Subject: Reception robot for lobbies and clinics

We fit out reception areas and want a wheeled service robot with a tablet for a head. It greets visitors, talks with them, shows forms, leads them to a room and returns to its charger. We program and wrap each one for its customer's site, and expect to take 60 a year.

Standing and seated visitors both use it, so the middle of the screen belongs between 1.0 and 1.2 m above the floor. The head should turn 50 degrees each way, and look 10 degrees down and 25 up. The robot may be 1.35 m tall, 480 mm wide and 550 mm long, and weigh 25 kg, as two people lift it into a van. It carries 2 kg of leaflets or small goods.

It leads people at 0.6 m/s or more, runs for ten hours and recharges overnight, within ten hours. The floors are dry tile and short carpet, with 1:12 ramps and bevelled door sills 12.7 mm high, crossed in both directions. A visitor who pushes the screen with 25 N, from any side, must not topple it.

It must halt when it touches someone and stop short of a stair head. A stop button has to work even if the software hangs, and staff must then be able to wheel the robot away. No cables should show from the front.

Our software fixes two things: a 10.1 inch tablet, 245 x 149 x 7.5 mm, used in landscape, and stereo depth cameras of 90 x 25 x 25 mm with two M3 threads 45 mm apart. Our dock has an infrared beacon and two contacts with 10 mm of spring travel, 54 mm apart and 66 mm above the floor, fed with 24 V from a 120 W supply.

We understand that you have machining, sheet metal, welding, printing and assembly in house, and suppliers for moulding, casting, forming, extrusion, rubber, springs, painting and electronics.

The designer's answer:

**What the lobby asks of the machine**

1. **Load cases.** I budget 22 kg. My running sum of the assemblies is higher: base 18.4, of which 3.7 is ballast, column 4.5, neck 0.4 and head 1.2 make 24.5 kg. I size with that and the 2 kg load: 26.5 x 9.81 = 260 N. A 1:12 ramp then pulls with 260 x sin 4.8° = 22 N. A 25 N push at a screen 1,076 mm up makes 27 N m, so standing firm is harder than climbing.

**Staying on six wheels**

2. **Two driven wheels between four castors.** With castors at one end only, the centre of mass, estimated 20 mm behind the axle, would let 240 x 20 / 1,076 = 4 N tip the empty robot. So there are castors 166 mm ahead of the axle and 194 mm behind it. On a rigid chassis these would lift the driven wheels at a ramp's foot, by (166 / 12) x 194 / 360 = 7.5 mm.

3. **Rockers.** Each driven wheel therefore shares a folded 5 mm steel rocker with a front castor. The pivot lies 58 mm ahead of the axle, so the wheel takes 108 / 166 = 65% of its rocker's load, and both driven wheels take about 45% of the weight. A 12 mm rubber buffer in a 16 mm hole, 24 mm from the pivot, allows 4.8° each way. A ramp's foot should need 3.8°.

4. **Springs against nodding, ballast against toppling.** The body could pitch forward about the pivots. Two springs, preloaded to 57 N and 52 mm ahead of them, add 2 x 57 x 0.052 = 6 N m. On level floor they leave the driven wheels loaded. While a rear castor climbs they unload them, which costs grip in both directions. A 15 mm steel plate of 3.7 kg is screwed under the chassis, 25 mm above the floor. Without it, a robot built to budget would weigh 18.3 kg, and a push from the front would topple it at 180 x 151 / 1,096 = 24.7 N. The plate's middle lies 10 mm behind the axle, which makes up for the battery further back.

5. **Drives.** Ramp and rolling drag (2%) need about 27 N, or 27 x 0.075 / 2 = 1.0 N m a wheel. The gearmotors give 2 N m at 89 rpm, which is 0.7 m/s on 150 mm wheels. Two 6001 bearings carry each axle, so the gearbox carries hardly any wheel load. Spring-applied brakes hold 1.5 N m a wheel; parking on the ramp takes 0.8.

**Holding the screen high without a heavy front**

6. **Two leaning masts.** Aluminium profiles of 20 x 40 mm stand on a 5 mm steel chassis plate. A welded frame would need a fixture and drilled mountings; the profiles' slots take every bracket but the shell ribs, which are bolted through. They lean back by 8.5°. Upright, they would move the head about 125 mm forward and the centre of mass about 21 mm, and its lever to the pivots would shrink from 78 to 57 mm.

7. **Skin.** At 60 sets a year, injection moulds for shells this large have too few parts to serve. Column and base covers are vacuum-formed ABS, with drafted sides and holes cut after forming. Smaller shapes with bosses and undercuts are printed in PA12. The broad smooth faces take a wrap.

**A head that turns, nods and keeps its cables**

8. **Pan.** A servo directly under the neck would block the cables' way. It stands 44 mm ahead instead, and turns a hollow spindle through two 44-tooth gears of module 1. The spindle's 18 mm bore passes the leads. Two 6805 bearings carry the neck. Reaching 60°/s in 0.2 s takes about 0.1 N m, against 1.1 rated. The neck plate's two bores set the gear centres, so they are milled in one set-up.

9. **Tilt.** With its mass taken as 75 mm ahead of the axis, the head weighs on it with 1.2 x 9.81 x 0.075 = 0.9 N m. The servo is rated for 1.2 and would work hard all day. A torsion spring of 0.43 N m/rad, wound by 85°, carries 0.64 N m of that. A cork washer adds 0.22 N m of drag to steady the head. Servo and bearing support opposite arms. A hood runs 1 mm beside the neck, too close for a finger.

**Stopping, even when the software does not**

10. **Stair heads.** Floor sensors see 183 mm ahead of the castor wheels. From the motors' 0.7 m/s, the loaded robot would stop on brakes alone in 26.5 x 0.7² / (2 x 40) = 0.16 m, which leaves about 20 mm, or 30 ms, for delays. The controller therefore caps the speed at 0.6 m/s. Stopping then takes 26.5 x 0.6² / (2 x 40) = 0.12 m, and leaves about 60 mm, or 100 ms. Downhill it would take 0.26 m, so ramps are driven down at 0.3 m/s, but up at 0.6. The base camera's inertial unit tells one from the other.

11. **Touch and stop button.** A switching rubber edge runs round each base cover. It is 7 mm thick, while braking from full speed with the motors takes about 66 mm. So the controller slows to 0.1 m/s when the ultrasonic sensors find someone within 0.3 m ahead. Braking then takes 2 mm, and the edge leaves at most 50 ms for delays. The button's contacts cut the motors and close the brakes without the controller. It is pushed down along the column, so pressing it hardly shoves the robot. A second button below it opens the brakes while held.

**Power and leads**

12. **Supply.** A 14.4 V, 25 Ah pack holds 360 Wh; 360 / 28 W = 12.9 hours, and still 10.3 at 80% health, where a 20 Ah pack would be down to 8.2. Charging at 3 A takes 8.3 hours plus the taper, about 9.6 in all. On the dock, the computers run from the supply.

13. **Cables** for the head climb behind the masts and pass through the spindle into the back of the head. Motor and brake leads have slack for the rockers, and the rear shell has one connector with a loose loop.

**Bought:** tablet, cameras, microphones, computer, hub, amplifier, speakers, servos, gearmotors, wheels, castors, bearings, bushes, battery, charger, fan, switches, sensors, rubber edges and fasteners.

**Making**

- Steel chassis plate, ballast plate, gussets, rockers and castor brackets: laser-cut, folded where needed, powder-coated. Holes to be tapped are drilled in jigs, and so are those of the thick ballast plate.
- Aluminium 5052 decks, plates, cheeks and arms: laser-cut, some of them folded, some with pressed-in nuts or standoffs.
- Bearing blocks, pan housing, spindle and axles: turned, with bearing seats made in one chucking. Gears are hobbed.
- Masts: sawn with mitred ends, so the neck plate seats level.
- Shells and base covers: formed ABS. The covers' 5.5 mm holes for M4 screws absorb forming scatter.
- Collar, pocket, shoulder, neck and head covers, and sensor bridges: printed PA12. Visible ones are filled and painted.

**Assembly**

1. Screw the ballast plate under the chassis. Build each drive on its rocker, then fit rockers, springs, rear castors and masts to the chassis. Shim each spring post to stand 0.2 mm above its rocker.
2. Fit deck, charger, dock contacts and sensor bridges. Lower the collar over the masts.
3. Add speaker box, computer tray, front shell and ribs.
4. Build neck and shoulder cap on the bench, seat them on the masts, and fit the nape cover.
5. Plug in and screw on the rear shell.
6. Fit arms, balance spring and tilt stop, then head back, leads, face and hood.
7. Slide in the battery from behind and fit the base covers.

For service, four screws free the rear base cover and two more the battery, with the robot standing.

**Check against the brief**

- Height: met, 1,200 mm. Footprint: met, 424 x 490 mm over the rubber edges.
- Mass: not shown yet, 22 kg budgeted and 24.5 summed from estimates. The first robot is weighed, and the ballast plate sawn shorter if it passes 25.
- Screen: met, 1,032 to 1,096 mm over the whole tilt range. Head: met, 60° each way, 15° down and 30° up.
- Speed: met on level floor and uphill, 0.6 m/s; missed downhill, where it drives at 0.3 m/s.
- Ten hours: to be tested; 12.9 calculated, and 10.3 with a pack aged to 80%. Recharge: to be tested, as the taper in the 9.6 hours is a guess; past ten, it needs a stronger charger.
- 2 kg load: met for weight, 20 N on the four M4 screws of a pocket on the back, but missed for leaflets. Below the stop console the pocket holds 129 x 67 x 144 mm = 1.2 litres; 2 kg of paper takes over 1.5.
- Ramp: to be tested. Torque and rocker travel suffice. Short carpet: to be tested; on the ramp the motors' 2 x 2 / 0.075 = 53 N leave 31 N for drag.
- Sill: to be tested forwards; missed in reverse, where the driven wheels may slip. The robot has to turn and cross face first. Its rear castors still climb behind partly unloaded wheels, so the grip left has to be worked out.
- 25 N push: to be tested. With the rear castors turned inward and the head looking up, a frontal push topples it at 240 x 151 / 1,096 = 33 N, or at 30 N if it weighs only 22 kg. From the side it leans onto a rocker's buffer first, and topples at about 37 N. From behind it nods onto its buffers at about 23 N. That brings its centre of mass, estimated 220 mm up, 14 mm forward. With the front castors turned inward it then topples at 240 x 149 / 1,096 = 33 N, or at 29 N if it weighs only 22 kg.
- Touch: to be tested on legs and clothing, with the 50 ms limit on delays. The two sensors may miss someone at the corners, and the robot would then arrive at full speed. Braking takes 66 mm and the edge gives 7, so the corners count as missed.
- Stair head: to be tested, with the 100 ms limit on delays.
- Stop without software: met by the circuit, as the button itself cuts the motor relay and the brakes' current. Wheeling away: the second button opens the brakes, but the push through the 30:1 gearboxes has to be measured.
- Dock: met. The contacts are 54 mm apart and 66 mm up. The contact faces lie 4 mm inside the rear edge, within the 10 mm of spring travel.
- Tablet and depth cameras: met, with a pocket of 246 x 150 mm and M3 screws 45 mm apart. Hidden cables: met, as they run inside the covers.

**To do next**

The model has no remedy yet for these misses, and they hold up its release.

1. Ask the buyer whether 0.3 m/s downhill will do. If not, stopping within 0.12 m from 0.6 m/s takes 26.5 x 0.6² / (2 x 0.12) + 22 = 62 N, or brakes of 2.3 N m a wheel, and gearmotors with such brakes have to be found.
2. Ask the buyer whether sills crossed face first will do. If not, or if the wheels slip that way too, work out how the driven wheels can keep their grip while a rear castor climbs.
3. Add ultrasonic sensors that cover the corners.
4. Enlarge the pocket, or move the stop console further up.

design.py (build123d, millimetres) builds the pieces and their assembly, and ends with product, the parts list, where each made piece names the folder of its shop programs. Its other words: bodies: what moves as one, the first standing still; joins: how the copies of a body hold; joints: a tree, each at 0 in the pose drawn; stops: copies that meet at the end of a range; couples: gears, screws, belts and cables; followers: pushed along until they touch; rolls: how it runs on the floor; springs: their two ends; cables: drawn only; order: each copy with the way it comes from, and how far; show: about six seconds of the product at work; along: threaded on before the wire is fixed; carries: the load of its use; yearly: how many are made in a year; spec: the ratings, loads, sizes and flows of such a product; drives: what moves each axis; tools: tool points with their payload. Part 1 of 5:

FILE: design.py
"""Reception robot: a tablet head on a pan and tilt neck, a leaning column, and a base with two driven wheels on rockers and four castors."""

import functools
import math
import re

from build123d import *


ON_BASE = (Align.CENTER, Align.CENTER, Align.MIN)
BELOW = (Align.CENTER, Align.CENTER, Align.MAX)
CLEAR = {3: 3.4, 4: 4.5, 5: 5.5, 6: 6.6}  # clearance holes, ISO 273 medium
CLINCH_HOLE = {3: 4.2, 4: 5.4}
PITCH = {3: 0.5, 4: 0.7, 5: 0.8, 6: 1.0, 10: 1.5}
COUNTERSINK = {4: 9, 5: 11.2}  # ISO 10642
THREAD_DEPTH = {4: 9.5, 5: 12.5}  # of blind threads
INSERT_LENGTH = {3: 5, 4: 6}  # brass heat-set inserts, in holes of d + 1
GLUE_LINE = 0.15
BEARING_GRIP = {16: 0.01, 28: 0.02, 37: 0.02}  # of the housing bores, by outside diameter
JOURNAL_GRIP, DOWEL_GRIP = 0.01, 0.02  # bearing seats are turned over size, and dowel holes reamed under size


def sin(degrees):
    return math.sin(math.radians(degrees))


def cos(degrees):
    return math.cos(math.radians(degrees))


def tan(degrees):
    return math.tan(math.radians(degrees))


def polar(radius, degrees):
    return radius * cos(degrees), radius * sin(degrees)


def both_sides(*points):
    """Each point and its mirror image in x."""
    return [(side * x, *rest) for x, *rest in points for side in (-1, 1)]


# ======== Sizes

# ---- Main frames. The wheel axle lies over the origin, and the robot faces -y.
LEAN = 8.5  # the column leans back
SEAM_AT_FLOOR = -91  # y where the plane of the column's side seams meets the floor
COLUMN = Location((0, SEAM_AT_FLOOR, 0), (90 - LEAN, 0, 0))  # x across, y up the column, z forward of the seams
PAN_Y, SHOULDER_Z, SHOULDER_SLOPE = 114, 916, 15  # the pan axis, and the sloping top that it passes
SHOULDER = Location((0, PAN_Y, SHOULDER_Z), (SHOULDER_SLOPE, 0, 0))
TILT_Y, TILT_Z, TILT_POSE = 104, 1025, 14
TILT_BELOW, TILT_BEHIND = 31, 88  # the tilt axis from the middle of the screen
HEAD = Location((0, TILT_Y, TILT_Z), (90 - TILT_POSE, 0, 0)) * Location((0, TILT_BELOW, TILT_BEHIND))  # x across, y up, z out of the screen
PAN_RANGE, TILT_DOWN, TILT_UP, OVERTRAVEL = 60, 15, 30, 5  # tilt is counted from upright; the stops lie OVERTRAVEL further

# ---- Column shells, in the column's frame
SHELL_FOOT, SHELL_TOP = 215, 848
SHELL_HALF_WIDTH = (135, 84.5)  # at the foot, at the top
FRONT_DEPTH, FRONT_CORNER, FRONT_DRAFT, FRONT_WALL = (48, 24), (28, 15), 4, 2.35
REAR_DEPTH, REAR_CORNER, REAR_DRAFT, REAR_WALL = 88, 32, 20, 2.8
SEAM_GAP = 0.6
GRILLE_MIDDLE, GRILLE_STRAIGHT, GRILLE_RADIUS = 717, 87, 42
GRILLE_RINGS, GRILLE_PITCH, GRILLE_HOLE = 7, 6.4, 3
POCKET_W, POCKET_DEEP, POCKET_FOOT, POCKET_H, POCKET_CORNER, POCKET_WALL = 134, 72, 545, 68, 10, 2.5
POCKET_SCREWS = both_sides((30, POCKET_FOOT + 13), (30, POCKET_FOOT + POCKET_H - 11))
SWITCH_AT, JACK_AT, FAN_AT, SHELL_SOCKET_AT = (-60, 300), (60, 300), (0, 478), (-56, 352)  # on the rear shell's spine
CONSOLE, CONSOLE_TOP, CONSOLE_CORNER, CONSOLE_WALL, STOP_OUT = (56, 52, 83), 775, 12, 3, 26  # carries the stop button, which faces up
RELEASE_AT = (0, 711)  # the brake release button, in the console's back
CONSOLE_SCREWS, CONSOLE_LEAD_AT = both_sides((21, CONSOLE_TOP - 10), (21, CONSOLE_TOP - CONSOLE[2] + 10)), (0, 742)
STOP_D, SWITCH_D, JACK_D = 22, 19, 12  # threaded bodies of the stop button, of main switch and release button, and of the charging socket
FAN_SIDE, FAN_T, FAN_PITCH, VENT_HOLE, VENT_PITCH = 60, 15, 50, 5, 7.5

# ---- Shoulder: height on the pan axis, slope, y of the front, of the widest line and of the rear, half width,
# fullness of the front in the middle and at the sides, draft and corner radius of the rear
SHOULDER_ROWS = [
    (828, -LEAN, -16, 34.5, 121.5, 84.5, 1.25, 1.5, 20, 32),
    (847.5, -6, -14, 37, 133, 83, 1.35, 1.7, 21, 32),
    (870, -2, -5, 45, 150, 80.5, 1.7, 2.1, 19, 34),
    (890, 3, 10, 64, 162, 79.5, 2.2, 2.4, 18, 40),
    (905.5, 9, 29, 96, 170, 81, 2.6, 2.6, 14, 50),
    (913, 13, 44, 116, 174, 80.5, 2.9, 2.8, 10, 56),
    (SHOULDER_Z, SHOULDER_SLOPE, 54, 116, 172, 71, 2.8, 2.6, 8, 52),
]
SHOULDER_WALL = 3
NAPE_SEAM = [(32.5, 825), (34.5, 839), (38, 857), (46, 873), (64, 888), (96, 902), (130, 911.5), (190, 928)]  # y, z
VISOR_ROOT, VISOR_RISE = 12, 6.5  # its underside rises from this depth to the tip
VISOR_CAMERA = Location((0, -6, 844), (125, 0, 0))  # looks forward and down
VISOR_CAMERA_D, VISOR_CAMERA_L, VISOR_BOSS_D = 14, 18, 21
VISOR_LIP_D, VISOR_LIP_T = 12, 1.2  # the camera goes in from inside, with its lead trailing, and seats on this lip
CAP_SCREWS = both_sides((24, 37), (42, 94))  # x, y
CAP_POST, NAPE_SCREWS, NAPE_LEDGE = (10, 16), both_sides((38, 112)), (12, 9)

# ---- Neck
FOOT_D, FOOT_H, FOOT_BEHIND, DRUM_D, DRUM_FOOT, DRUM_GAP = 112, 16, 2, 76, 912, 1
FOOT_PROFILE = [(0, 0), (FOOT_D / 2, 0), (FOOT_D / 2 - 0.5, 6), (51, 11.5), (48.5, 11.5), (44, FOOT_H), (0, FOOT_H)]
FOOT_SCREWS = [Vector(polar(48.5, a)) + (0, FOOT_BEHIND) for a in (30, 150, 270)]
NECK_W, NECK_DEEP, NECK_CORNER, NECK_WALL = 56, 62, 10, 2.5
NECK_TOP, NECK_KNEE, NECK_TOP_REAR = 1053, 992, 123  # behind the head
NECK_SCREWS, NECK_TOP_SCREW_Z, NECK_SEAT = both_sides((9.5, 950)), 1042, 4  # x, z

# ---- Head, in the head's frame
LIT, TABLET = (217, 136), (245, 149, 7.5)  # a 10.1 inch tablet
TABLET_CAMERA_X = -117
TABLET_KEYS, TABLET_KEY, KEY_PINHOLE = (-88, -72, -60), (10, 2.4, 0.5), 2.5  # power and volume, in its upper edge
FRAME, FRAME_CORNER, FRAME_FRONT, FRAME_REAR = (259, 170), 10, 2, -11
LUG_REACH, LUG_ROOT, LUG_TIP, LUG_DISH_X, LUG_DISH = 142, 53, 34, 133, (26, 10, 0.7)
CHIN_ROOT, CHIN_TIP, CHIN_DROP = 45, 30, 21
CHIN_CAMERA_Y, CHIN_CAMERA, CHIN_LENS, CHIN_SEAT = -94, (16, 14, 10), 12, -3
POD_W, POD_FOOT_W, POD_H, POD_WAIST, POD_CORNER, POD_FRONT, POD_REAR = 108, 102, 37, 18, 14, -3, -34
POD_RISE = 11  # its top and its waist rise toward the rear
POD_CAMERA_X, POD_CAMERA_Y, POD_WINDOW, POD_SIGHT, WINDOW_T = 5, 105.5, (102, 28), (72, 18), 1.5
DEPTH_CAMERA, DEPTH_CAMERA_PITCH = (90, 25, 25), 45  # two M3 in its back, and a USB-C socket in one end
DEPTH_LENSES, DEPTH_SOCKET_Z = {-30: 9, -4: 9, 9: 5, 19: 5}, 9  # x: diameter
HEAD_BACK, HEAD_WALL, HUMP_FOOT, HUMP_TOP, SPINE_W = -26, 2.2, (244, 122), (192, 108), 45
FRAME_SCREWS = both_sides((105, 80), (105, -80), (38, -80))
POD_SCREWS = both_sides((14, 73))
TABLET_PAD, TABLET_PADS = (80, 12, 5), both_sides((70, 67), (70, -67))
CARRIER = (180, 94, 2)
BRACKET_SCREWS = both_sides((20, 13), (20, -38))
HEAD_CABLE_Y, HEAD_CABLE_HOLE, POD_CABLE_HOLE = -13, 20, (19, 9.5)  # USB plugs pass them
HEAD_TIE_X = 20
HUB_AT, HUB, HUB_HOLES, HUB_STANDOFF = (74, -6), (48, 32), [(-9, -4), (9, -4)], 5  # the USB hub
MIC_Y, MIC_BAR, MIC_GASKET_T, MIC_PORT = 79.8, (100, 5.6, 3), 1, 1.5  # the microphones lie behind the upper bezel
MIC_PORTS = both_sides((15, 0), (45, 0))
HOOD_W, HOOD_RADIUS, HOOD_TOP, HOOD_FOOT, HOOD_OPEN = 86, 35, 32, -52, 26
HOOD_PLAY, HOOD_WAY = 1, 18  # beside the neck, too narrow for a finger; it slides on from so far below
HOOD_SCREWS = both_sides((50, -28))

# ---- Tilt joint
SHEET = 2  # aluminium brackets
CHEEK_X, CHEEK_FRONT, CHEEK_REAR, CHEEK_TOP, CHEEK_FLANGE = 17, 90, 139, 1046, (933, 975)
ARM_X, ARM_T, ARM_TOE, ARM_RADIUS, ARM_TOP, ARM_FOOT = 32, 3, 12, 30, 23, -48
IDLER_BEARING = (8, 16, 5)  # 688
IDLER_D, IDLER_FLANGE_T, FRICTION_T, FRICTION_SQUEEZE = 22, 6, 1.5, 0.03
FRICTION_SPRING = (11.6, 8.5, 2)  # a wave spring: 60 N at this height and 25 N a mm, which gives a drag of 0.22 N m
HUB_FLANGE_D, HUB_FLANGE_T, HUB_PCD = 37, 3, 30
TILT_STOP_RADIUS, TILT_STOP_ANGLE, TILT_BUFFER = 24, 135, (8, 6, 6)  # the angle runs from straight up toward the rear; the rubber sleeve's outside, its seat and its length
TILT_STOP_D, TILT_STOP_THREAD, TILT_STOP_RELIEF, TILT_STOP_SLOT = 8, (4, 6.5), (2.9, 1.4), (1.5, 2)  # a shoulder pin that is screwed in
COIL_D, COIL_WIRE, COIL_PITCH, COIL_START, COIL_SWEEP, COIL_PRELOAD = 26, 2, 2.2, 120, 1590, 85  # the balance spring: 0.43 N m a radian
COIL_LEGS, COIL_SEAT, HOOK_BEND, HOOK_L, HOOK_HOLE = (20, 38), 1.6, 3, 3, 3.2
SERVO, SERVO_UP, SERVO_DOWN, SERVO_AXIS = (40.4, 20), 10, 26.7, 10.1  # standard servo case
SERVO_EARS, SERVO_EAR_T, SERVO_PITCH = 54.5, 2.5, (49.5, 10)
HORN_D, HORN_T, HORN_FACE, HORN_PCD = 20, 3, 17.5, 14

# ---- Pan joint, with z from the top of the neck plate
NECK_PLATE_Z, NECK_PLATE_T, NECK_PLATE_FRONT, NECK_PLATE_REAR, NECK_PLATE_RADIUS = 885, 4, 29, 131, 33
NECK_PLATE_ROWS = (848, 872)  # up the column
PAN_BEARING, PAN_SPACER, PAN_LIP = (25, 37, 7), 6, 2  # 6805
PAN_HOUSING_D, PAN_HOUSING_H, PAN_LIP_D, PAN_PCD, PAN_SPIGOT = 60, 26, 34, 49, (38, 3.5)
PINION_BUSH = (6, 8, 4, 12)  # flanged composite bush: bore, outside, length, flange
PAN_CLIP = (37, 39, 1.5, 5.4)  # DIN 472: bore, groove, thickness, lug
SPINDLE_CLIP = (25, 23.9, 1.2, 4.4)  # DIN 471: shaft, groove, thickness, lug
SPINDLE_BORE, SPINDLE_HEAD_D, SPINDLE_HEAD, SPINDLE_LEDGE, SPINDLE_COLLAR_D = 18, 56, (27, 43), 30, 27.5
SPINDLE_FOOT, GEAR_SEAT_D, GEAR_FLAT = -26, 24, 11.3
CHEEK_SCREW_Z, CHEEK_SCREW_Y = 36.5, 13
PAN_STOP_RADIUS, PAN_STOP_PIN, PAN_GROOVE = 24, (4, 16), (4.6, 5)
MODULE_M, TEETH, GEAR_W, BACKLASH, GEAR_TOP, GEAR_HUB_D = 1, 44, 8, 0.1, -8, 36
GEAR_CENTRES = MODULE_M * TEETH
SERVO_POST, SERVO_POSTS = 30, both_sides((28, 16), (28, -16))

# ---- Masts and what they carry, in the column's frame
MAST, MAST_X, MAST_FRONT, MAST_CHAMFER = (20, 40), 45, -8, 3  # profile 20 x 40, slot 6
MAST_REAR, MAST_SIDE = MAST_FRONT - MAST[1], MAST_X + MAST[0] / 2
SLOT_LIP, SLOT_MOUTH, SLOT_W, SLOT_DEEP, MAST_CORE = 1.8, 6.2, 11, 6.1, 4.2
SIDE_SLOTS = (MAST_FRONT - 10, MAST_REAR + 10)
RIB_HEIGHTS, RIB_W, RIB_HALF, RIB_SCREW_X = (245, 528, 823), 24, 26, 14
CLEAT_T, CLEAT_POST, CLEAT_PLAY = 4, 14, 0.5
SPEAKER, SPEAKER_CUT, SPEAKER_PITCH, SPEAKER_DEEP = 66, 61, 53, 33
SPEAKER_HEIGHTS = (GRILLE_MIDDLE - GRILLE_STRAIGHT / 2, GRILLE_MIDDLE + GRILLE_STRAIGHT / 2)
BAFFLE, BAFFLE_T, BAFFLE_RADIUS, BAFFLE_RIM, SCREEN_T = 12, 7, 49, 17, 1
BOX_W, BOX_HALF, BOX_STEP, BOX_SHALLOW, BOX_DEEP, BOX_WALL, BOX_EAR_T = 68, 90, 742, -29, -62, 2.4, 4.5
BOX_SCREWS = both_sides((MAST_X, GRILLE_MIDDLE - 82), (MAST_X, GRILLE_MIDDLE + 82))
TRAY_FOOT, TRAY_TOP, TRAY_T = 342, 512, 3
TRAY_SCREWS = both_sides((MAST_X, TRAY_FOOT + 10), (MAST_X, TRAY_TOP - 10))
COMPUTER, COMPUTER_AT, COMPUTER_PITCH = (64, 90, 24), 400, (54, 80)
COMPUTER_PORTS = {"visor": -17, "amplifier": 0, "head": 17}  # USB-A sockets along one side; the base camera's is in its lower edge
AMPLIFIER_AT, MODULE, MODULE_PITCH = 484, (48, 30), 40
STANDOFF_L = 8  # clinch standoffs under boards and modules
LANE_DEPTH = -74  # the cables run up the column behind the masts

# ---- Base: its two ends are alike, and are drawn with y outward from its middle, which lies behind the axle
BASE, BASE_CORNER, BASE_Y = (410, 476), 90, 14  # at the cover's rim
FRONT_END, REAR_END = Location((0, BASE_Y, 0), (0, 0, 180)), Location((0, BASE_Y, 0))
BASE_ENDS = [FRONT_END, REAR_END]

# ---- Chassis
CHASSIS_Z, CHASSIS_T, CHASSIS_HALF = 45, 5, 117  # CHASSIS_Z is its top
TONGUE_HALF, TONGUE_END, TONGUE_ROOT, TONGUE_WINDOW = 70, 230, 126, (76, 76, 164)  # between each pair of castors; the window's width, length and middle
OUTRIGGER_TIP, WHEEL_BAY = 198, (-94, 96)
STEEL = 3  # steel brackets
GUSSET_ROWS, GUSSET_TOP, GUSSET_Y, GUSSET_TOE = (82, 142), 156, (-94, -32), 88
GUSSET_SCREWS = [(76, -82), (76, -44)]
BALLAST, BALLAST_Y, BALLAST_SCREWS = (180, 174, 15), 10, both_sides((24, -60), (76, 32))  # under the chassis plate
BATTERY, BATTERY_Y, BATTERY_PAD, BATTERY_SOCKET = (180, 72, 78), 78, (150, 40, 5), (48, 64)
BATTERY_STOP, BATTERY_STOP_SCREWS, BATTERY_PLAY = (100, 20, 24), [(-13, -35), (-13, 35)], 0.3  # width, foot, height
DECK_Z, DECK_HALF, DECK_TOE, DECK_LEGS, DECK_TOP_Y = 126.5, 91, 112, (28, 92), (-11, 100)  # DECK_Z is its underside
DECK_SCREWS = both_sides((104, 42), (104, 80))
CHARGER, CHARGER_Y, CHARGER_PITCH = (76, 50, 24), -140, 92
BOARD, BOARD_CORNER, BOARD_Y = (160, 105, 1.6), 3, 44.5
BOARD_HOLES = both_sides((74, -46.5), (74, 46.5)) + [(0, -46.5), (0, 46.5)]
PLUG_ROW, PLUG_SIDE = 45, 73  # upright sockets stand along the board's edges
PLUGS = {
    **{name: (x, -PLUG_ROW) for name, x in (("dock", -63), ("socket", -52), ("tilt", -40), ("pan", -29), ("shell", -14), ("computer", 17), ("head", 32), ("amplifier", 45))},
    "battery": (PLUG_SIDE, -31), "charger out": (PLUG_SIDE, -15), "charger in": (-PLUG_SIDE, -30), "beacon": (54, PLUG_ROW), "front edge": (-PLUG_SIDE, -14), "rear edge": (-54, PLUG_ROW),
    **{f"{side} {name}": (way * x, y) for side, way in (("left", -1), ("right", 1)) for name, x, y in (
        ("front cliff", PLUG_SIDE, -3), ("front sonar", PLUG_SIDE, 9), ("motor", PLUG_SIDE, 28), ("rear cliff", 41, PLUG_ROW), ("rear sonar", 28, PLUG_ROW), ("brake", 16, PLUG_ROW))},
}

# ---- The sensor bridge at each end
SENSOR_FACE, SENSOR_WALL, SENSOR_Z, SENSOR_HALF, SENSOR_SPAN = 204, 5, 104, 104, (90, 122)
SENSOR_LEG_X, SENSOR_LEG_W, SENSOR_FOOT, SENSOR_SCREWS = 59, 16, 172, (180, 212)
SONAR_X, SONAR_D = 78, 18  # the sonars look straight along the way
CLIFF_D, CLIFF_REACH, CLIFF_Z, CLIFF_TOE, CLIFF_DIP, CLIFF_SEAT = 12, 68, 108, 30, 35, 24

# ---- Wheel drives, with z outward from the gearbox's face
WHEEL_D, WHEEL_W, TRACK, GEARBOX_X = 150, 30, 350, 124
MOTOR_D, MOTOR_LENGTHS, MOTOR_PILOT, MOTOR_PCD = 42, (41, 52, 16, 12), (25, 2.5), 32  # gearbox, can, brake, encoder
MOTOR_SHAFT, MOTOR_SHAFT_L = 8, 20
MOTOR_KEY, MOTOR_KEYWAY_DEEP, SOCKET_KEYWAY_DEEP, CHIP_HOLE, CHIP_HOLE_AT = (3, 10), 1.8, 1.4, 4, 19  # DIN 6885 A; the axle's keyway runs out in a cross hole
FLANGE_D, FLANGE_T, FLANGE_HOLE, FLANGE_PCD = 55, 6, 18, 46
BLOCK_D, BLOCK_START, BLOCK_END, NOSE_D, NOSE_END, NOSE_LIP_D = 72, 3.5, 31, 37, 47, 24
BLOCK_FLAT = WHEEL_D / 2 - CHASSIS_Z
BLOCK_SCREWS = both_sides((10, 12), (10, 25))  # x, z
WHEEL_BEARING, WHEEL_SPACER, WHEEL_BEARING_AT = (12, 28, 8), 6, 23  # 6001
WHEEL_CLIP = (28, 29.4, 1.2, 4.8)  # DIN 472
AXLE_D, AXLE_START, AXLE_END, AXLE_SOCKET, SET_SCREW_AT, KEY_HOLE = 16, 7, 65.5, 14, 13, 7
HUB_START = WHEEL_BEARING_AT + 2 * WHEEL_BEARING[2] + WHEEL_SPACER
HUB_END = TRACK / 2 + WHEEL_W / 2 - GEARBOX_X
KEY, KEY_AT, KEYWAY_DEEP = (4, 16), 55, 2.5  # DIN 6885 A

# ---- Castors and rockers: each rocker shares its load between a driven wheel and a front castor, and the rear castors are rigid
CASTOR_AT, CASTOR_H, CASTOR_WHEEL, CASTOR_TRAIL, CASTOR_PLATE, CASTOR_PITCH = (125, 180), 70, (50, 20), 23, 60, 48
CASTOR_PAD, CASTOR_PAD_HOLE = 64, 30
ROCKER_X, ROCKER_HEEL, ROCKER_STEP, ROCKER_NECK = (119, 157), 22, -86.5, -104
CASTOR_BRACKET_TOE, CASTOR_BRACKET_STEP, CASTOR_BRACKET_SCREWS = 100, 133.5, [(105, 118), (145, 118)]
PIVOT_Y, PIVOT_Z, PIVOT_BAR, PIVOT_POST_T, PIVOT_PITCH, PIVOT_PLAY = -58, 58, (40, 50), 24, 24, 0.1
PIVOT_SCREW, PIVOT_THREAD = (12, 30, 18, 8), (10, 16, 7.9, 3)  # ISO 7379: shoulder, its length, head, its height; thread, its length, neck, its length
PIVOT_WASHER, PIVOT_RECESS = (20, 10.5, 2), (20.2, 1)  # the shoulder is tightened to 25 N m on a hardened washer, which a recess in the post centres
PIVOT_BUSH = (12, 14, 9, 20)  # flanged composite bush: bore, outside, length, flange
ROCKER_STOP_RADIUS, ROCKER_STOP_PIN, ROCKER_BUFFER, ROCKER_STOP_HOLE = 24, (8, 40), (12, 14), 16  # the buffer is a sleeve on the pin
SLEEVE_BORE = 0.96  # of its pin: a rubber sleeve is stretched on
ROCKER_SWING = round(math.degrees((ROCKER_STOP_HOLE - ROCKER_BUFFER[0]) / 2 / ROCKER_STOP_RADIUS), 1)  # the foot of a 1:12 ramp takes 3.8 degrees

# ---- Rocker springs: each waits, preloaded, on a post that stands through its rocker. A rocker that rises at the front has to lift the spring's seat,
# so the body stands on its front castors too. On a level floor the springs take no weight off the driven wheels; they do while a rear castor climbs, so sills are crossed face first
SPRING_AT, SPRING_LUG, SPRING_POST_HOLE = (138, -110), 9, 18
SPRING_POST, SPRING_SHIM = (10, 30, 8, 14), (12, 6, 0.2)  # across flats, height, stud, depth of thread; it is shimmed, on a level plate, to stand 0.2 above the rocker
SPRING_SCREW, SPRING_THREAD, SPRING_SEAT = (8, 40, 13, 5.5), (6, 11, 4.6, 2), (24, 8.4, 2)  # ISO 7379, ISO 7093
SPRING_D, SPRING_WIRE, SPRING_COILS, SPRING_FREE = 15, 1.5, 11, 66  # 1.9 N a mm, and 57 N as fitted
SPRING_FITTED, SPRING_LIFT = SPRING_SCREW[1] - 2 * SPRING_SEAT[2], 5.4

# ---- Base cover, safety edges, collar and charging contacts
COVER_RIM, COVER_TOP, COVER_DRAFT, COVER_SHOULDER, COVER_WALL = 26, 175, 3, 20, 2.9
COVER_RIDGE, COVER_SLOPE, COVER_RIDGE_RADIUS = 150, 30, 80  # its tail slopes down
COVER_OPENING, COVER_OPENING_Y, SONAR_PORT, CLIFF_PORT, CAMERA_PORT, BEACON_PORT = (150, 104, 16), -33, 24, 20, (94, 28), (48, 14)
COVER_BLOCK_Y, COVER_BLOCK_W, COVER_BLOCK_TOE, COVER_BLOCK_SCREWS = 117, 16, 161, [(166, 0), (177, 0)]
COVER_SCREW_Z, COVER_SCREW_HOLE, COVER_BOSS, FOOT_T = 60, 5.5, (13, 69), 5  # the hole is wide, for the formed cover's scatter; the boss's depth and top
EDGE_PROUD, EDGE_H, EDGE_LIP, EDGE_GAP, EDGE_LEAD_X = 7, 16, 2, 1, -80  # a switching edge runs round the rim of each half, and its lip lies under the rim
COLLAR_ROWS = [(0, 12), (0.2, 7.5), (0.55, 2.7), (1, 0)]  # share of its height, flare
COLLAR_FOOT, COLLAR_SCREW_AT, COLLAR_LUG_T = COVER_TOP + SEAM_GAP, 229, 4.3
CONTACT, CONTACT_X, CONTACT_Z, CONTACT_FACE, CONTACT_BLOCK, CONTACT_PORT = (30, 30, 3), 27, 66, 241, (92, 42, 12), (94, 44, 6)
CONTACT_BACK, CONTACT_BLOCK_SCREWS = CONTACT_FACE - 1 - CONTACT_BLOCK[2], both_sides((39, 216))
CONTACT_SLEEVE_D, CONTACT_FLANGE, CONTACT_PLAY = 8, (12, 1.5), 0.3  # the sleeve is longer than the block is thick, so the screw clamps metal only


# ======== Outer shapes, from which the covers are cut


def flip(point):
    return Vector(-point.X, point.Y)


def along_column(pair, height):
    """A size that runs evenly from the shells' foot to their top."""
    return pair[0] + (pair[1] - pair[0]) * (height - SHELL_FOOT) / (SHELL_TOP - SHELL_FOOT)


def across_column(height):
    """The plane across the column: x across, y forward."""
    return Plane((0, height, 0), x_dir=(1, 0, 0), z_dir=(0, -1, 0))


def front_outline(half, depth, corner, inset=0.0):
    """The chest: a wide crown between two side arcs, from the right seam to the left one."""
    centre = Vector(half - corner * cos(FRONT_DRAFT), -corner * sin(FRONT_DRAFT))
    rise = depth - centre.Y
    crown = (centre.X**2 + rise**2 - corner**2) / (2 * (rise - corner))
    blend = math.degrees(math.atan2(centre.Y - depth + crown, centre.X))
    rim, side, joint = (centre + Vector(polar(corner - inset, a)) for a in (FRONT_DRAFT, (FRONT_DRAFT + blend) / 2, blend))
    return [Edge.make_three_point_arc(rim, side, joint), Edge.make_three_point_arc(joint, (0, depth - inset), flip(joint)),
            Edge.make_three_point_arc(flip(joint), flip(side), flip(rim))]


def front_section(height, inset=0.0, skirt=0.0):
    """inset moves the skin inward; skirt carries it on past the seam."""
    edges = front_outline(*(along_column(pair, height) for pair in (SHELL_HALF_WIDTH, FRONT_DEPTH, FRONT_CORNER)), inset)
    rim = edges[0] @ 0
    hem = rim + Vector(tan(FRONT_DRAFT), -1) * (skirt + rim.Y)
    corners = [flip(rim), flip(hem), hem, rim] if skirt else [flip(rim), rim]
    return Face(Wire(edges + [Edge.make_line(a, b) for a, b in zip(corners, corners[1:])]))


def rear_outline(half, depth, draft, corner, skirt=0.0):
    """The back: two sloping sides, two round corners and a flat spine, from the left seam to the right one."""
    centre = Vector(half - (depth - corner) * tan(draft) - corner / cos(draft), corner - depth)
    side, bend, spine = (centre + Vector(polar(corner, -a)) for a in (draft, 45 + draft / 2, 90))
    rim = Vector(half + skirt * tan(draft), skirt)
    return [Edge.make_line(flip(rim), flip(side)), Edge.make_three_point_arc(flip(side), flip(bend), flip(spine)), Edge.make_line(flip(spine), spine),
            Edge.make_three_point_arc(spine, bend, side), Edge.make_line(side, rim)]


def rear_section(height, inset=0.0, skirt=0.0):
    edges = rear_outline(along_column(SHELL_HALF_WIDTH, height) - inset / cos(REAR_DRAFT), REAR_DEPTH - inset, REAR_DRAFT, REAR_CORNER - inset, skirt)
    return Face(Wire(edges + [Edge.make_line(edges[-1] @ 1, edges[0] @ 0)]))


def column_body(section, foot, top, inset=0.0, skirt=0.0):
    """The solid inside the front or the rear shell's skin, between two heights."""
    return Solid.make_loft([(across_column(height) * section(height, inset, skirt)).outer_wire() for height in (foot, top)], ruled=True)


def column_outline(height, grow):
    """Both shells' outline at a height, grown all round."""
    half, depth, corner = (along_column(pair, height) + grow for pair in (SHELL_HALF_WIDTH, FRONT_DEPTH, FRONT_CORNER))
    return Wire(front_outline(half, depth, corner) + rear_outline(half, REAR_DEPTH + grow, REAR_DRAFT, REAR_CORNER + grow))


def shoulder_section(row, inset=0.0, drop=0.0, dip=0.0):
    """An inner section lies lower by `drop`, and its front dips by `dip` degrees more."""
    height, slope, front, widest, rear, half, middle, sides, draft, corner = row
    ahead, behind = (widest - front) / cos(slope) - inset, (rear - widest) / cos(slope) - inset
    half -= inset
    arc = [Vector(math.copysign(half * abs(cos(a)) ** (2 / middle), cos(a)), ahead * abs(sin(a)) ** (2 / sides)) for a in range(0, 181, 5)]
    chest, back = Wire.make_polygon(arc, close=False), Wire(rear_outline(half, behind, draft, corner - inset))
    points = [back @ (0.5 + k / 24) for k in range(12)] + [chest @ (k / 20) for k in range(20)] + [back @ (k / 24) for k in range(12)]
    plane = Plane((0, widest, height - drop + (widest - PAN_Y) * tan(slope)), x_dir=(1, 0, 0), z_dir=(0, sin(slope + dip), -cos(slope + dip)))
    return Wire([Edge.make_spline([plane.from_local_coords(p) for p in points], periodic=True, parameters=list(range(len(points) + 1)))])


@functools.cache
def shoulder_body(inset=0.0):
    """Cap and nape as one solid; with an inset, the room inside, which is open below."""
    drops, dips = (0.3, 0.1, 0.2, 0, 0, 0.8, 1), (0, 0, 0.2, 0.5, 0.6, 0.1, 0)
    return Solid.make_loft([shoulder_section(row, inset, inset * drop, inset * dip) for row, drop, dip in zip(SHOULDER_ROWS, drops, dips)])


def grille_holes():
    """Nested oval rings of holes, each evenly spaced."""
    holes = []
    for ring in range(GRILLE_RINGS):
        radius = GRILLE_RADIUS - ring * GRILLE_PITCH
        quarter = math.pi * radius / 2 + GRILLE_STRAIGHT / 2
        count = round(quarter / GRILLE_PITCH)
        for k in range(count):
            run = quarter * (k + 0.5) / count
            turn = math.degrees(max(run - GRILLE_STRAIGHT / 2, 0) / radius)
            x, y = radius * cos(turn), min(run, GRILLE_STRAIGHT / 2) + radius * sin(turn)
            holes += both_sides((x, GRILLE_MIDDLE + y), (x, GRILLE_MIDDLE - y))
    return holes


def head_outline(inset=0.0):
    """The frame seen from the front, with its two lugs and its chin."""
    (w, h), root = FRAME, FRAME[0] / 2
    with BuildSketch() as outline:
        RectangleRounded(w, h, FRAME_CORNER)
        for side in (-1, 1):
            lug = [(side * x, y) for x, y in ((root, -LUG_ROOT / 2), (LUG_REACH, -LUG_TIP / 2), (LUG_REACH, LUG_TIP / 2), (root, LUG_ROOT / 2))]
            Polygon(*lug[::side], align=None)
        Polygon((-CHIN_ROOT / 2, -h / 2), (-CHIN_TIP / 2, -h / 2 - CHIN_DROP), (CHIN_TIP / 2, -h / 2 - CHIN_DROP), (CHIN_ROOT / 2, -h / 2), align=None)
        fillet([v for v in outline.vertices() if abs(v.Y) < LUG_ROOT or abs(v.X) < CHIN_ROOT], 4)
        if inset:
            offset(amount=-inset)
    return outline.sketch


def pod_outline(rise):
    foot = FRAME[1] / 2
    with BuildSketch() as outline:
        right = [(POD_FOOT_W / 2, foot), (POD_W / 2, foot + POD_WAIST + rise), (POD_FOOT_W / 2, foot + POD_H + rise)]
        Polygon(*right, *[(-x, y) for x, y in right[::-1]], align=None)
        fillet(outline.vertices().group_by(Axis.Y)[-1], POD_CORNER)
        fillet(outline.vertices().group_by(Axis.Y)[1], POD_CORNER)
    return outline.sketch


def cover_body(inset=0.0, foot=COVER_RIM):
    """The base cover's box, with its round shoulder and its sloping tail."""
    shrink, top, far = (foot - COVER_RIM) * tan(COVER_DRAFT) + inset / cos(COVER_DRAFT), COVER_TOP - inset, BASE[1] / 2 + 2 * BASE_Y
    ridge = COVER_RIDGE - inset * tan(COVER_SLOPE / 2)
    with BuildPart() as body:
        with BuildSketch(Plane.XY.offset(foot)):
            with Locations((0, BASE_Y)):
                RectangleRounded(BASE[0] - 2 * shrink, BASE[1] - 2 * shrink, BASE_CORNER - shrink)
        extrude(amount=COVER_TOP, taper=COVER_DRAFT)
        with BuildSketch(Plane.YZ) as side:
            Polygon((-far, 0), (far, 0), (far, top - (far - ridge) * tan(COVER_SLOPE)), (ridge, top), (-far, top), align=None)
            fillet(side.vertices().sort_by_distance((ridge, top))[0], COVER_RIDGE_RADIUS - inset)
        extrude(amount=BASE[0], both=True, mode=Mode.INTERSECT)
        fillet([e for e in body.edges() if e.bounding_box().min.Z > foot + 1 and abs((e % 0.5).X) * (e.length > BASE[0] * 0.7) < 0.5], COVER_SHOULDER - inset)
    return body.part


# ======== Features that several pieces share


def turned(profile):
    """Revolves a list of (radius, z) about z, in the part being built."""
    revolve(Plane.XZ * Face(Wire.make_polygon(profile)), axis=Axis.Z)


def cut_holes(places, diameter, depth):
    """Flat-bottomed holes that run into the work along each place's -z."""
    with Locations(*places):
        Cylinder(diameter / 2, depth, align=BELOW, mode=Mode.SUBTRACT)


def cut_through(points, diameter):
    """Holes along z."""
    with Locations(*[tuple(p)[:2] for p in points]):
        Cylinder(diameter / 2, 2400, mode=Mode.SUBTRACT)


def cut_tapped(places, size):
    """Blind threads, drilled two pitches deeper."""
    cut_holes(places, size, THREAD_DEPTH[size])
    cut_holes(places, size - PITCH[size], THREAD_DEPTH[size] + 2 * PITCH[size])


def cut_insert_holes(places, size, spare=1.5):
    cut_holes(places, size + 1, INSERT_LENGTH[size] + spare)


def cut_countersunk(places, size, depth):
    with Locations(*places):
        CounterSinkHole(CLEAR[size] / 2, COUNTERSINK[size] / 2, depth, counter_sink_angle=90)


def seat_radius(bearing):
    return (bearing[1] - BEARING_GRIP[bearing[1]]) / 2


def journal_radius(bearing):
    return (bearing[0] + JOURNAL_GRIP) / 2


def facing(direction, *points):
    """A place at each point, with its z along the direction."""
    return [Plane(point, z_dir=direction).location for point in points]


def level(points, z, up=1):
    """A place at each (x, y) on a level, with its z up or down."""
    return [Location((*tuple(p)[:2], z), (0 if up > 0 else 180, 0, 0)) for p in points]


def ring(diameter, count, start=0):
    return [polar(diameter / 2, start + 360 * k / count) for k in range(count)]


def grid(pitch, at=(0, 0)):
    return [(at[0] + i * pitch[0] / 2, at[1] + j * pitch[1] / 2) for j in (-1, 1) for i in (-1, 1)]


def bent_strip(middle, thickness):
    """The section of sheet that is folded square along its middle line, with an inside radius of one thickness."""
    points = [Vector(p) for p in middle]
    normals = [Vector(a.Y - b.Y, b.X - a.X).normalized() * thickness / 2 for a, b in zip(points, points[1:])]
    shifts = [normals[0], *(a + b for a, b in zip(normals, normals[1:])), normals[-1]]
    face = Face(Wire.make_polygon([p - s for p, s in zip(points, shifts)] + [p + s for p, s in zip(points, shifts)][::-1]))
    for point, shift, a, b in zip(points[1:], shifts[1:], normals, normals[1:]):
        inward = math.copysign(1, a.cross(b).Z)
        for corner, radius in ((point + shift * inward, thickness), (point - shift * inward, 2 * thickness)):
            face = face.fillet_2d(radius, [face.vertices().sort_by_distance(corner)[0]])
    return face


def hat_section(half, height, toe, thickness):
    """A top hat on two feet: half and height are those inside."""
    right = [(half + thickness / 2, height + thickness / 2), (half + thickness / 2, thickness / 2), (toe, thickness / 2)]
    return bent_strip([(-x, y) for x, y in right[::-1]] + right, thickness)


def angle_section(foot, height, thickness):
    """An angle whose upright has its outer face on x = 0."""
    return bent_strip([(-foot, thickness / 2), (-thickness / 2, thickness / 2), (-thickness / 2, height)], thickness)


def on_column(x, height, depth):
    return (COLUMN * Location((x, height, depth))).position


def within(frames, *places):
    """Every place in every frame."""
    return [frame * at for frame in (frames if isinstance(frames, list) else [frames]) for group in places for at in group]


def in_side_slots(heights, x):
    """On the masts' outer sides, with x along the slots."""
    return [COLUMN * Plane((side * x, s, d), x_dir=(0, 1, 0), z_dir=(side, 0, 0)).location for side in (-1, 1) for s in heights for d in SIDE_SLOTS]


def column_yz(height, depth):
    return tuple(on_column(0, height, depth))[1:]


# ======== Base


def plan(places):
    return [tuple(at.position)[:2] for at in places]


def cover_wall(half, z, inset=0.0):
    """How far the cover's side or end stands out at a height, given how far it does at the rim."""
    return half - (z - COVER_RIM) * tan(COVER_DRAFT) - inset / cos(COVER_DRAFT)


SIDE_SEAT = facing((cos(COVER_DRAFT), 0, sin(COVER_DRAFT)), (cover_wall(BASE[0] / 2, COVER_SCREW_Z, COVER_WALL), 0, COVER_SCREW_Z))  # of a cover screw, inside the wall
END_SEATS = facing((0, cos(COVER_DRAFT), sin(COVER_DRAFT)), *both_sides((SENSOR_LEG_X, cover_wall(BASE[1] / 2, COVER_SCREW_Z, COVER_WALL), COVER_SCREW_Z)))
BLOCKS_AT_END = [Location((0, COVER_BLOCK_Y, 0), (0, 0, turn)) for turn in (0, 180)]
BATTERY_STOPS = [Location((0, BATTERY_Y + end * (BATTERY[1] / 2 + BATTERY_PLAY), CHASSIS_Z), (0, 0, -90 * end)) for end in (-1, 1)]
PIVOTS = [Plane((side * CHASSIS_HALF, PIVOT_Y, PIVOT_Z), x_dir=(0, side, 0), z_dir=(side, 0, 0)).location for side in (-1, 1)]  # y up, z outward from the washer
POST_START = PIVOT_RECESS[1] - PIVOT_WASHER[2] - PIVOT_POST_T  # along the pivot
CHARGER_SCREWS = both_sides((CHARGER_PITCH / 2, 0))
SENSOR_FEET = both_sides(*[(SENSOR_LEG_X, y) for y in SENSOR_SCREWS])


def pivot_screws(middle, below=0.0):
    """Under a pivot's post or eye, whose middle lies so far along the pivot."""
    return facing((0, -1, 0), *both_sides((PIVOT_PITCH / 2, CHASSIS_Z - PIVOT_Z - below, middle)))


def chassis_threads():
    """Where the plate is tapped, by size."""
    at_ends = level(SENSOR_FEET, 0) + within(BLOCKS_AT_END, level(COVER_BLOCK_SCREWS, 0))
    small = within(BASE_ENDS, at_ends) + within(BATTERY_STOPS, level(BATTERY_STOP_SCREWS, 0)) + within(REAR_END, level(CONTACT_BLOCK_SCREWS, 0))
    return {4: DECK_SCREWS + [(x, y + CHARGER_Y) for x, y in CHARGER_SCREWS] + plan(small), 5: both_sides(*GUSSET_SCREWS) + BALLAST_SCREWS, 6: both_sides(*CASTOR_BRACKET_SCREWS, SPRING_AT)}


def post_seats():
    return within(PIVOTS, pivot_screws(POST_START + PIVOT_POST_T / 2, CHASSIS_T))


def make_chassis_plate():
    """A spine with a tongue at each end, and four outriggers; the front ones have a lug for the spring post."""
    front, rear = ([(x, BASE_Y + end * y) for x, y in ((TONGUE_HALF, TONGUE_END), (TONGUE_HALF, TONGUE_ROOT), (OUTRIGGER_TIP, TONGUE_ROOT))] for end in (-1, 1))
    right = front + [(OUTRIGGER_TIP, WHEEL_BAY[0]), (CHASSIS_HALF, WHEEL_BAY[0]), (CHASSIS_HALF, WHEEL_BAY[1]), (OUTRIGGER_TIP, WHEEL_BAY[1])] + rear[::-1]
    with BuildPart() as plate:
        with BuildSketch() as outline:
            Polygon(*right, *[(-x, y) for x, y in right[::-1]], align=None)
            roots = [v for v in outline.vertices() if abs(abs(v.X) - TONGUE_HALF) + abs(abs(v.Y - BASE_Y) - TONGUE_ROOT) < 0.01]
            fillet([v for v in outline.vertices() if v not in roots], 4)
            fillet([outline.vertices().sort_by_distance(root)[0] for root in roots], 30)
            with Locations(*both_sides(SPRING_AT)):
                Circle(SPRING_LUG)
            fillet([v for v in outline.vertices() if abs(abs(v.X) - SPRING_AT[0]) < SPRING_LUG and abs(v.Y - BASE_Y + TONGUE_ROOT) < 0.01], 4)
            with Locations(*[(0, BASE_Y + end * TONGUE_WINDOW[2]) for end in (-1, 1)]):
                RectangleRounded(*TONGUE_WINDOW[:2], 12, mode=Mode.SUBTRACT)
        extrude(amount=CHASSIS_T, dir=(0, 0, 1))
        cut_countersunk(level(plan(post_seats()), 0, -1), 5, CHASSIS_T)
        for size, points in chassis_threads().items():
            cut_through(points, size)
    return plate.part


def make_ballast_plate():
    """Keeps a push at the screen from toppling the robot. The tips of four screws above it end in its wide holes."""
    with BuildPart() as ballast:
        with BuildSketch():
            with Locations((0, BALLAST_Y)):
                RectangleRounded(*BALLAST[:2], 6)
        extrude(amount=BALLAST[2])
        cut_through(plan(within(BATTERY_STOPS[:1], level(BATTERY_STOP_SCREWS, 0))) + both_sides(GUSSET_SCREWS[1]), CLEAR[6])
        cut_countersunk(level(BALLAST_SCREWS, 0, -1), 5, BALLAST[2])
    return ballast.part


def make_battery_stop():
    """One lies ahead of the battery and one behind it; with the rear one off, the battery slides out from under the deck."""
    wide, foot, height = BATTERY_STOP
    with BuildPart() as stop:
        with BuildSketch(Plane.XZ):
            add(angle_section(foot, height, SHEET))
        extrude(amount=wide / 2, both=True)
        fillet(stop.edges().filter_by(Axis.X).group_by(Axis.Z)[-1], 6)
        cut_through(BATTERY_STOP_SCREWS, CLEAR[4])
    return stop.part


def foam_pad(size):
    with BuildPart() as pad:
        with BuildSketch():
            RectangleRounded(*size[:2], 3)
        extrude(amount=size[2])
    return pad.part


def make_battery_pad():
    return foam_pad(BATTERY_PAD)


def make_electronics_deck():
    """A top hat over the battery, which carries the controller board."""
    height = DECK_Z - CHASSIS_Z
    with BuildPart() as deck:
        with BuildSketch(Plane.XZ.offset(-DECK_LEGS[1])):
            add(hat_section(DECK_HALF, height, DECK_TOE, SHEET))
        extrude(amount=DECK_LEGS[1] - DECK_LEGS[0])
        with BuildSketch(Plane.XY.offset(height)):
            with Locations((0, sum(DECK_TOP_Y) / 2)):
                RectangleRounded(2 * (DECK_HALF - 3 * SHEET), DECK_TOP_Y[1] - DECK_TOP_Y[0], 5)
        extrude(amount=SHEET)
        cut_through(DECK_SCREWS, CLEAR[4])
        cut_through([(x, y + BOARD_Y) for x, y in BOARD_HOLES], CLINCH_HOLE[3])
    return deck.part


def make_controller_board():
    with BuildPart() as board:
        with BuildSketch():
            RectangleRounded(*BOARD[:2], BOARD_CORNER)
        extrude(amount=BOARD[2])
        cut_through(BOARD_HOLES, 3.2)
    return board.part


def cliff_seat(side):
    """Its z looks out of the corner and down."""
    out, across = Vector(side * sin(CLIFF_TOE), cos(CLIFF_TOE)), Vector(cos(CLIFF_TOE), -side * sin(CLIFF_TOE))
    corner = Vector(side * (BASE[0] / 2 - BASE_CORNER), BASE[1] / 2 - BASE_CORNER, CLIFF_Z)
    return Plane(corner + out * CLIFF_REACH, x_dir=across, z_dir=out * cos(CLIFF_DIP) - Vector(0, 0, sin(CLIFF_DIP))).location


def bridge_seats(*across):
    return [Location((x, SENSOR_FACE, SENSOR_Z), (-90, 0, 0)) for x in across]


CLIFF_SEATS, SONAR_SEATS, MIDDLE_SEAT = [cliff_seat(side) for side in (-1, 1)], bridge_seats(-SONAR_X, SONAR_X), bridge_seats(0)[0]
MIDDLE_SCREWS = within(MIDDLE_SEAT, level(both_sides((DEPTH_CAMERA_PITCH / 2, 0)), -SENSOR_WALL, -1))


def cover_boss(half, toe):
    """The side of a foot and of the boss on it, against which the cover is screwed."""
    (deep, top), foot = COVER_BOSS, CHASSIS_Z + FOOT_T
    wall = lambda z: cover_wall(half, z, COVER_WALL)
    return [(toe, CHASSIS_Z), (wall(CHASSIS_Z), CHASSIS_Z), (wall(top), top), (wall(top) - deep, top), (wall(top) - deep, foot), (toe, foot)]


def make_sensor_bridge():
    """Stands on a tongue of the chassis and reaches over both castors. It carries two sonars, two cliff sensors, and the base camera or the beacon receiver."""
    (low, high), back = SENSOR_SPAN, SENSOR_FACE - SENSOR_WALL
    with BuildPart() as bridge:
        with BuildSketch(Plane.YZ):
            Polygon((back, low), (SENSOR_FACE, low), (SENSOR_FACE, high), (back - 10, high), (back - 10, high - 3), (back, high - 3), align=None)
        extrude(amount=SENSOR_HALF, both=True)
        for side, seat in zip((-1, 1), CLIFF_SEATS):
            with BuildSketch(Plane.YZ.offset(side * SENSOR_LEG_X)):
                Polygon(*cover_boss(BASE[1] / 2, SENSOR_FOOT), align=None)
                Polygon((back - 10, CHASSIS_Z), (SENSOR_FACE, CHASSIS_Z), (SENSOR_FACE, low + 1), (back - 3, low + 1), align=None)
            extrude(amount=SENSOR_LEG_W / 2, both=True)
            with BuildSketch(Plane(seat)) as plate:
                Rectangle(CLIFF_SEAT, CLIFF_SEAT)
                fillet(plate.vertices().group_by(Axis.X)[0 if side < 0 else -1], CLIFF_SEAT / 2 - 1)
            extrude(amount=-SENSOR_WALL)
            root = [(side * SENSOR_HALF, y, z) for y, z in ((SENSOR_FACE, low + 4), (SENSOR_FACE, high), (back, high), (back, low + 4))]
            tip = [(seat * Location((-side * CLIFF_SEAT / 2, y * CLIFF_SEAT / 2, z))).position for y, z in ((1, 0), (-1, 0), (-1, -SENSOR_WALL), (1, -SENSOR_WALL))]
            add(Solid.make_loft([Wire.make_polygon(root), Wire.make_polygon(tip)], ruled=True))
        cut_holes(SONAR_SEATS, SONAR_D + 0.5, SENSOR_WALL)
        cut_holes(CLIFF_SEATS, CLIFF_D + 0.5, SENSOR_WALL)
        cut_holes(MIDDLE_SCREWS, CLEAR[3], SENSOR_WALL)
        cut_holes(level(SENSOR_FEET, CHASSIS_Z + FOOT_T), CLEAR[4], FOOT_T)
        cut_insert_holes(END_SEATS, 4, 3)
    return bridge.part

def mast_gusset(side):
    with BuildPart() as gusset:
        with BuildSketch(Plane.XZ.offset(-50)):
            middle = MAST_SIDE + STEEL / 2
            add(bent_strip([(middle, 2 * GUSSET_TOP), (middle, CHASSIS_Z + STEEL / 2), (GUSSET_TOE, CHASSIS_Z + STEEL / 2)], STEEL))
        extrude(amount=200)
        with BuildSketch(Plane.YZ) as outline:
            (front, rear), knee = GUSSET_Y, CHASSIS_Z + 20
            Polygon((front, 0), (rear, 0), (rear, knee), column_yz(GUSSET_TOP, MAST_REAR), column_yz(GUSSET_TOP, MAST_FRONT), (front, knee), align=None)
            fillet(outline.vertices().sort_by(Axis.Y)[-2:], 6)
        extrude(amount=2 * GUSSET_TOE, mode=Mode.INTERSECT)
        cut_holes(facing((1, 0, 0), *[on_column(MAST_SIDE + STEEL, s, d) for s in GUSSET_ROWS for d in SIDE_SLOTS]), CLEAR[5], STEEL)
        cut_through(GUSSET_SCREWS, CLEAR[5])
        if side < 0:
            mirror(about=Plane.YZ, mode=Mode.REPLACE)
    return gusset.part


def make_right_gusset():
    return mast_gusset(1)


def make_left_gusset():
    return mast_gusset(-1)


# ======== Wheel drive


FLANGE_OUTSIDE = [(FLANGE_D / 2 - 0.02, 0), (FLANGE_D / 2 - 0.02, FLANGE_T - 0.5), (FLANGE_D / 2 - 0.52, FLANGE_T)]
FLANGE_BORE = [(MOTOR_PILOT[0] / 2 + 0.32, 0), (MOTOR_PILOT[0] / 2 + 0.02, 0.3), (MOTOR_PILOT[0] / 2 + 0.02, FLANGE_T / 2), (FLANGE_HOLE / 2, FLANGE_T / 2), (FLANGE_HOLE / 2, FLANGE_T)]


def make_motor_flange():
    """Centres the gearbox on the bearing block."""
    with BuildPart() as flange:
        turned(FLANGE_OUTSIDE + FLANGE_BORE[::-1])
        cut_countersunk(level(ring(MOTOR_PCD, 4), FLANGE_T), 4, FLANGE_T)
        cut_through(ring(FLANGE_PCD, 4, 45), 4)
    return flange.part


BLOCK_OUTSIDE = [(BLOCK_D / 2 - 0.5, BLOCK_START), (BLOCK_D / 2, BLOCK_START + 0.5), (BLOCK_D / 2, BLOCK_END - 0.5), (BLOCK_D / 2 - 0.5, BLOCK_END),
                 (NOSE_D / 2, BLOCK_END), (NOSE_D / 2, NOSE_END - 1), (NOSE_D / 2 - 1, NOSE_END)]
BLOCK_BORE = [(FLANGE_D / 2 + 0.3, BLOCK_START), (FLANGE_D / 2, BLOCK_START + 0.3), (FLANGE_D / 2, FLANGE_T), (WHEEL_BEARING[1] / 2 + 0.8, FLANGE_T),
              (seat_radius(WHEEL_BEARING), FLANGE_T + 0.8), (seat_radius(WHEEL_BEARING), HUB_START), (NOSE_LIP_D / 2, HUB_START), (NOSE_LIP_D / 2, NOSE_END)]


def make_bearing_block():
    with BuildPart() as block:
        turned(BLOCK_OUTSIDE + BLOCK_BORE[::-1])
        cut_holes(level([(0, 0)], WHEEL_BEARING_AT), WHEEL_CLIP[1], WHEEL_CLIP[2] + 0.1)
        with Locations((0, -BLOCK_FLAT, 0)):
            Box(BLOCK_D, BLOCK_D, 4 * NOSE_END, align=(Align.CENTER, Align.MAX, Align.CENTER), mode=Mode.SUBTRACT)
        cut_through(ring(FLANGE_PCD, 4, 45), CLEAR[4])
        cut_tapped(facing((0, -1, 0), *[(x, -BLOCK_FLAT, z) for x, z in BLOCK_SCREWS]), 5)
        cut_holes(facing((0, 1, 0), (0, BLOCK_D / 2, SET_SCREW_AT)), KEY_HOLE, BLOCK_D / 2)  # a hexagon key reaches the set screw here
    return block.part


AXLE_OUTSIDE = [(AXLE_D / 2 - 0.5, AXLE_START), (AXLE_D / 2, AXLE_START + 0.5), (AXLE_D / 2, WHEEL_BEARING_AT), (journal_radius(WHEEL_BEARING), WHEEL_BEARING_AT),
                (journal_radius(WHEEL_BEARING), HUB_START), (WHEEL_BEARING[0] / 2 - 0.02, HUB_START + 0.5), (WHEEL_BEARING[0] / 2 - 0.02, AXLE_END - 0.6), (WHEEL_BEARING[0] / 2 - 0.62, AXLE_END)]


def cut_keyway(shaft, key, at, depth):
    """In the top of a shaft that lies along z."""
    with BuildSketch() as outline:
        SlotOverall(key[1], key[0])
    extrude(Plane((0, shaft / 2, at), x_dir=(0, 0, 1), z_dir=(0, 1, 0)) * outline.sketch, amount=-depth, mode=Mode.SUBTRACT)


def make_wheel_axle():
    """Keyed at both ends. The set screw only keeps the gearbox's key from rattling."""
    with BuildPart() as axle:
        bore, bottom = MOTOR_SHAFT / 2, AXLE_START + AXLE_SOCKET  # it ends in the drill's point
        turned([(0, bottom + (bore - 0.1) * tan(31)), (bore - 0.1, bottom), (bore, bottom), (bore, AXLE_START), *AXLE_OUTSIDE, (0, AXLE_END)])
        cut_tapped(level([(0, 0)], AXLE_END), 5)
        cut_holes(facing((0, 1, 0), (0, AXLE_D / 2, SET_SCREW_AT)), 4, AXLE_D / 2)
        cut_holes(facing((0, 1, 0), (0, AXLE_D / 2, CHIP_HOLE_AT)), CHIP_HOLE, AXLE_D / 2)
        with Locations((0, 0, AXLE_START)):
            Box(MOTOR_KEY[0], MOTOR_SHAFT / 2 + SOCKET_KEYWAY_DEEP, CHIP_HOLE_AT - AXLE_START, align=(Align.CENTER, Align.MIN, Align.MIN), mode=Mode.SUBTRACT)
        cut_keyway(WHEEL_BEARING[0], KEY, KEY_AT, KEYWAY_DEEP)
    return axle.part


def tube(outside, inside, length):
    with BuildPart() as sleeve:
        turned([(inside / 2, 0), (outside / 2, 0), (outside / 2, length), (inside / 2, length)])
    return sleeve.part


def make_wheel_spacer():
    return tube(AXLE_D, WHEEL_BEARING[0] + 0.2, WHEEL_SPACER)


# ======== Rockers and castor mounts

FRONT_CASTOR, REAR_CASTOR = ((CASTOR_AT[0], BASE_Y + end * CASTOR_AT[1]) for end in (-1, 1))
BUSH_WALL = 1
EYE_START = PIVOT_PLAY + BUSH_WALL  # along the pivot
EYE_T = PIVOT_SCREW[1] - 2 * EYE_START


def stepped_strip(toe, floor, step, tip):
    """Seen from the side: plate that is folded up from a level to a castor's height."""
    low, high = floor + CHASSIS_T / 2, CASTOR_H + CHASSIS_T / 2
    return bent_strip([(toe, low), (step, low), (step, high), (tip, high)], CHASSIS_T)


def castor_threads(side, castor):
    return grid((CASTOR_PITCH, CASTOR_PITCH), (side * castor[0], castor[1]))


def eye_seats():
    return within(PIVOTS, pivot_screws(EYE_START + EYE_T / 2, CHASSIS_T))


def rocker(side):
    """The drive stands on its low end, and the front castor under its high one; the pivot lies between them."""
    (inner, outer), (x, y), half = ROCKER_X, FRONT_CASTOR, CASTOR_PAD / 2
    right = [(inner, ROCKER_HEEL), (inner, ROCKER_NECK), (x - half, y + half), (x - half, y - half), (outer, y - half), (outer, ROCKER_HEEL)]
    with BuildPart() as arm:
        with BuildSketch(Plane.YZ):
            add(stepped_strip(ROCKER_HEEL, CHASSIS_Z - CHASSIS_T, ROCKER_STEP, y - half))
        extrude(amount=outer + 1, both=True)
        with BuildSketch() as outline:
            Polygon(*[(side * across, ahead) for across, ahead in right][::side], align=None)
            fillet(outline.vertices(), 6)
            with Locations((side * x, y)):
                Circle(CASTOR_PAD_HOLE / 2, mode=Mode.SUBTRACT)
        extrude(amount=2 * CASTOR_H, mode=Mode.INTERSECT)
        cut_through(castor_threads(side, FRONT_CASTOR), 6)
        cut_through([(side * SPRING_AT[0], SPRING_AT[1])], SPRING_POST_HOLE)
        cut_through([(side * (GEARBOX_X + z), x) for x, z in BLOCK_SCREWS], CLEAR[5])
        cut_countersunk([at for at in eye_seats() if side * at.position.X > 0], 5, CHASSIS_T)
    return arm.part


def make_left_rocker():
    return rocker(-1)


def make_right_rocker():
    return rocker(1)


def make_castor_bracket():
    """Drawn about its castor's x, and the same on both sides."""
    x, y = REAR_CASTOR
    with BuildPart() as bracket:
        with BuildSketch(Plane.YZ):
            add(stepped_strip(CASTOR_BRACKET_TOE, CHASSIS_Z, CASTOR_BRACKET_STEP, y + CASTOR_PAD / 2))
        extrude(amount=CASTOR_PAD / 2, both=True)
        fillet([e for end in (0, -1) for e in bracket.edges().filter_by(Axis.Z).group_by(Axis.Y)[end]], 6)
        cut_through([(0, y)], CASTOR_PAD_HOLE)
        cut_through(castor_threads(0, REAR_CASTOR), 6)
        cut_through([(across - x, ahead) for across, ahead in CASTOR_BRACKET_SCREWS], CLEAR[6])
    return bracket.part


def make_rocker_spring():
    return tube(SPRING_D, SPRING_D - 2 * SPRING_WIRE, SPRING_FITTED)


def pivot_block(thickness, holes, recess=None):
    """A slice of bar about the pivot, tapped in its foot. The holes are (y, diameter, chamfer), and the recess (diameter, depth)."""
    with BuildPart() as block:
        with Locations((0, CHASSIS_Z - PIVOT_Z, 0)):
            Box(*PIVOT_BAR, thickness, align=(Align.CENTER, Align.MIN, Align.MIN))
        for y, diameter, lead in holes:
            with Locations(*level([(0, y)], 0, -1), *level([(0, y)], thickness)):
                CounterSinkHole(diameter / 2, diameter / 2 + lead, thickness, counter_sink_angle=90)
        if recess:
            cut_holes(level([(0, 0)], thickness), *recess)
        cut_tapped(pivot_screws(thickness / 2), 5)
    return block.part


POST_HOLES = [(0, PIVOT_THREAD[0], 0.3), (ROCKER_STOP_RADIUS, ROCKER_STOP_PIN[0] - DOWEL_GRIP, 0.4)]
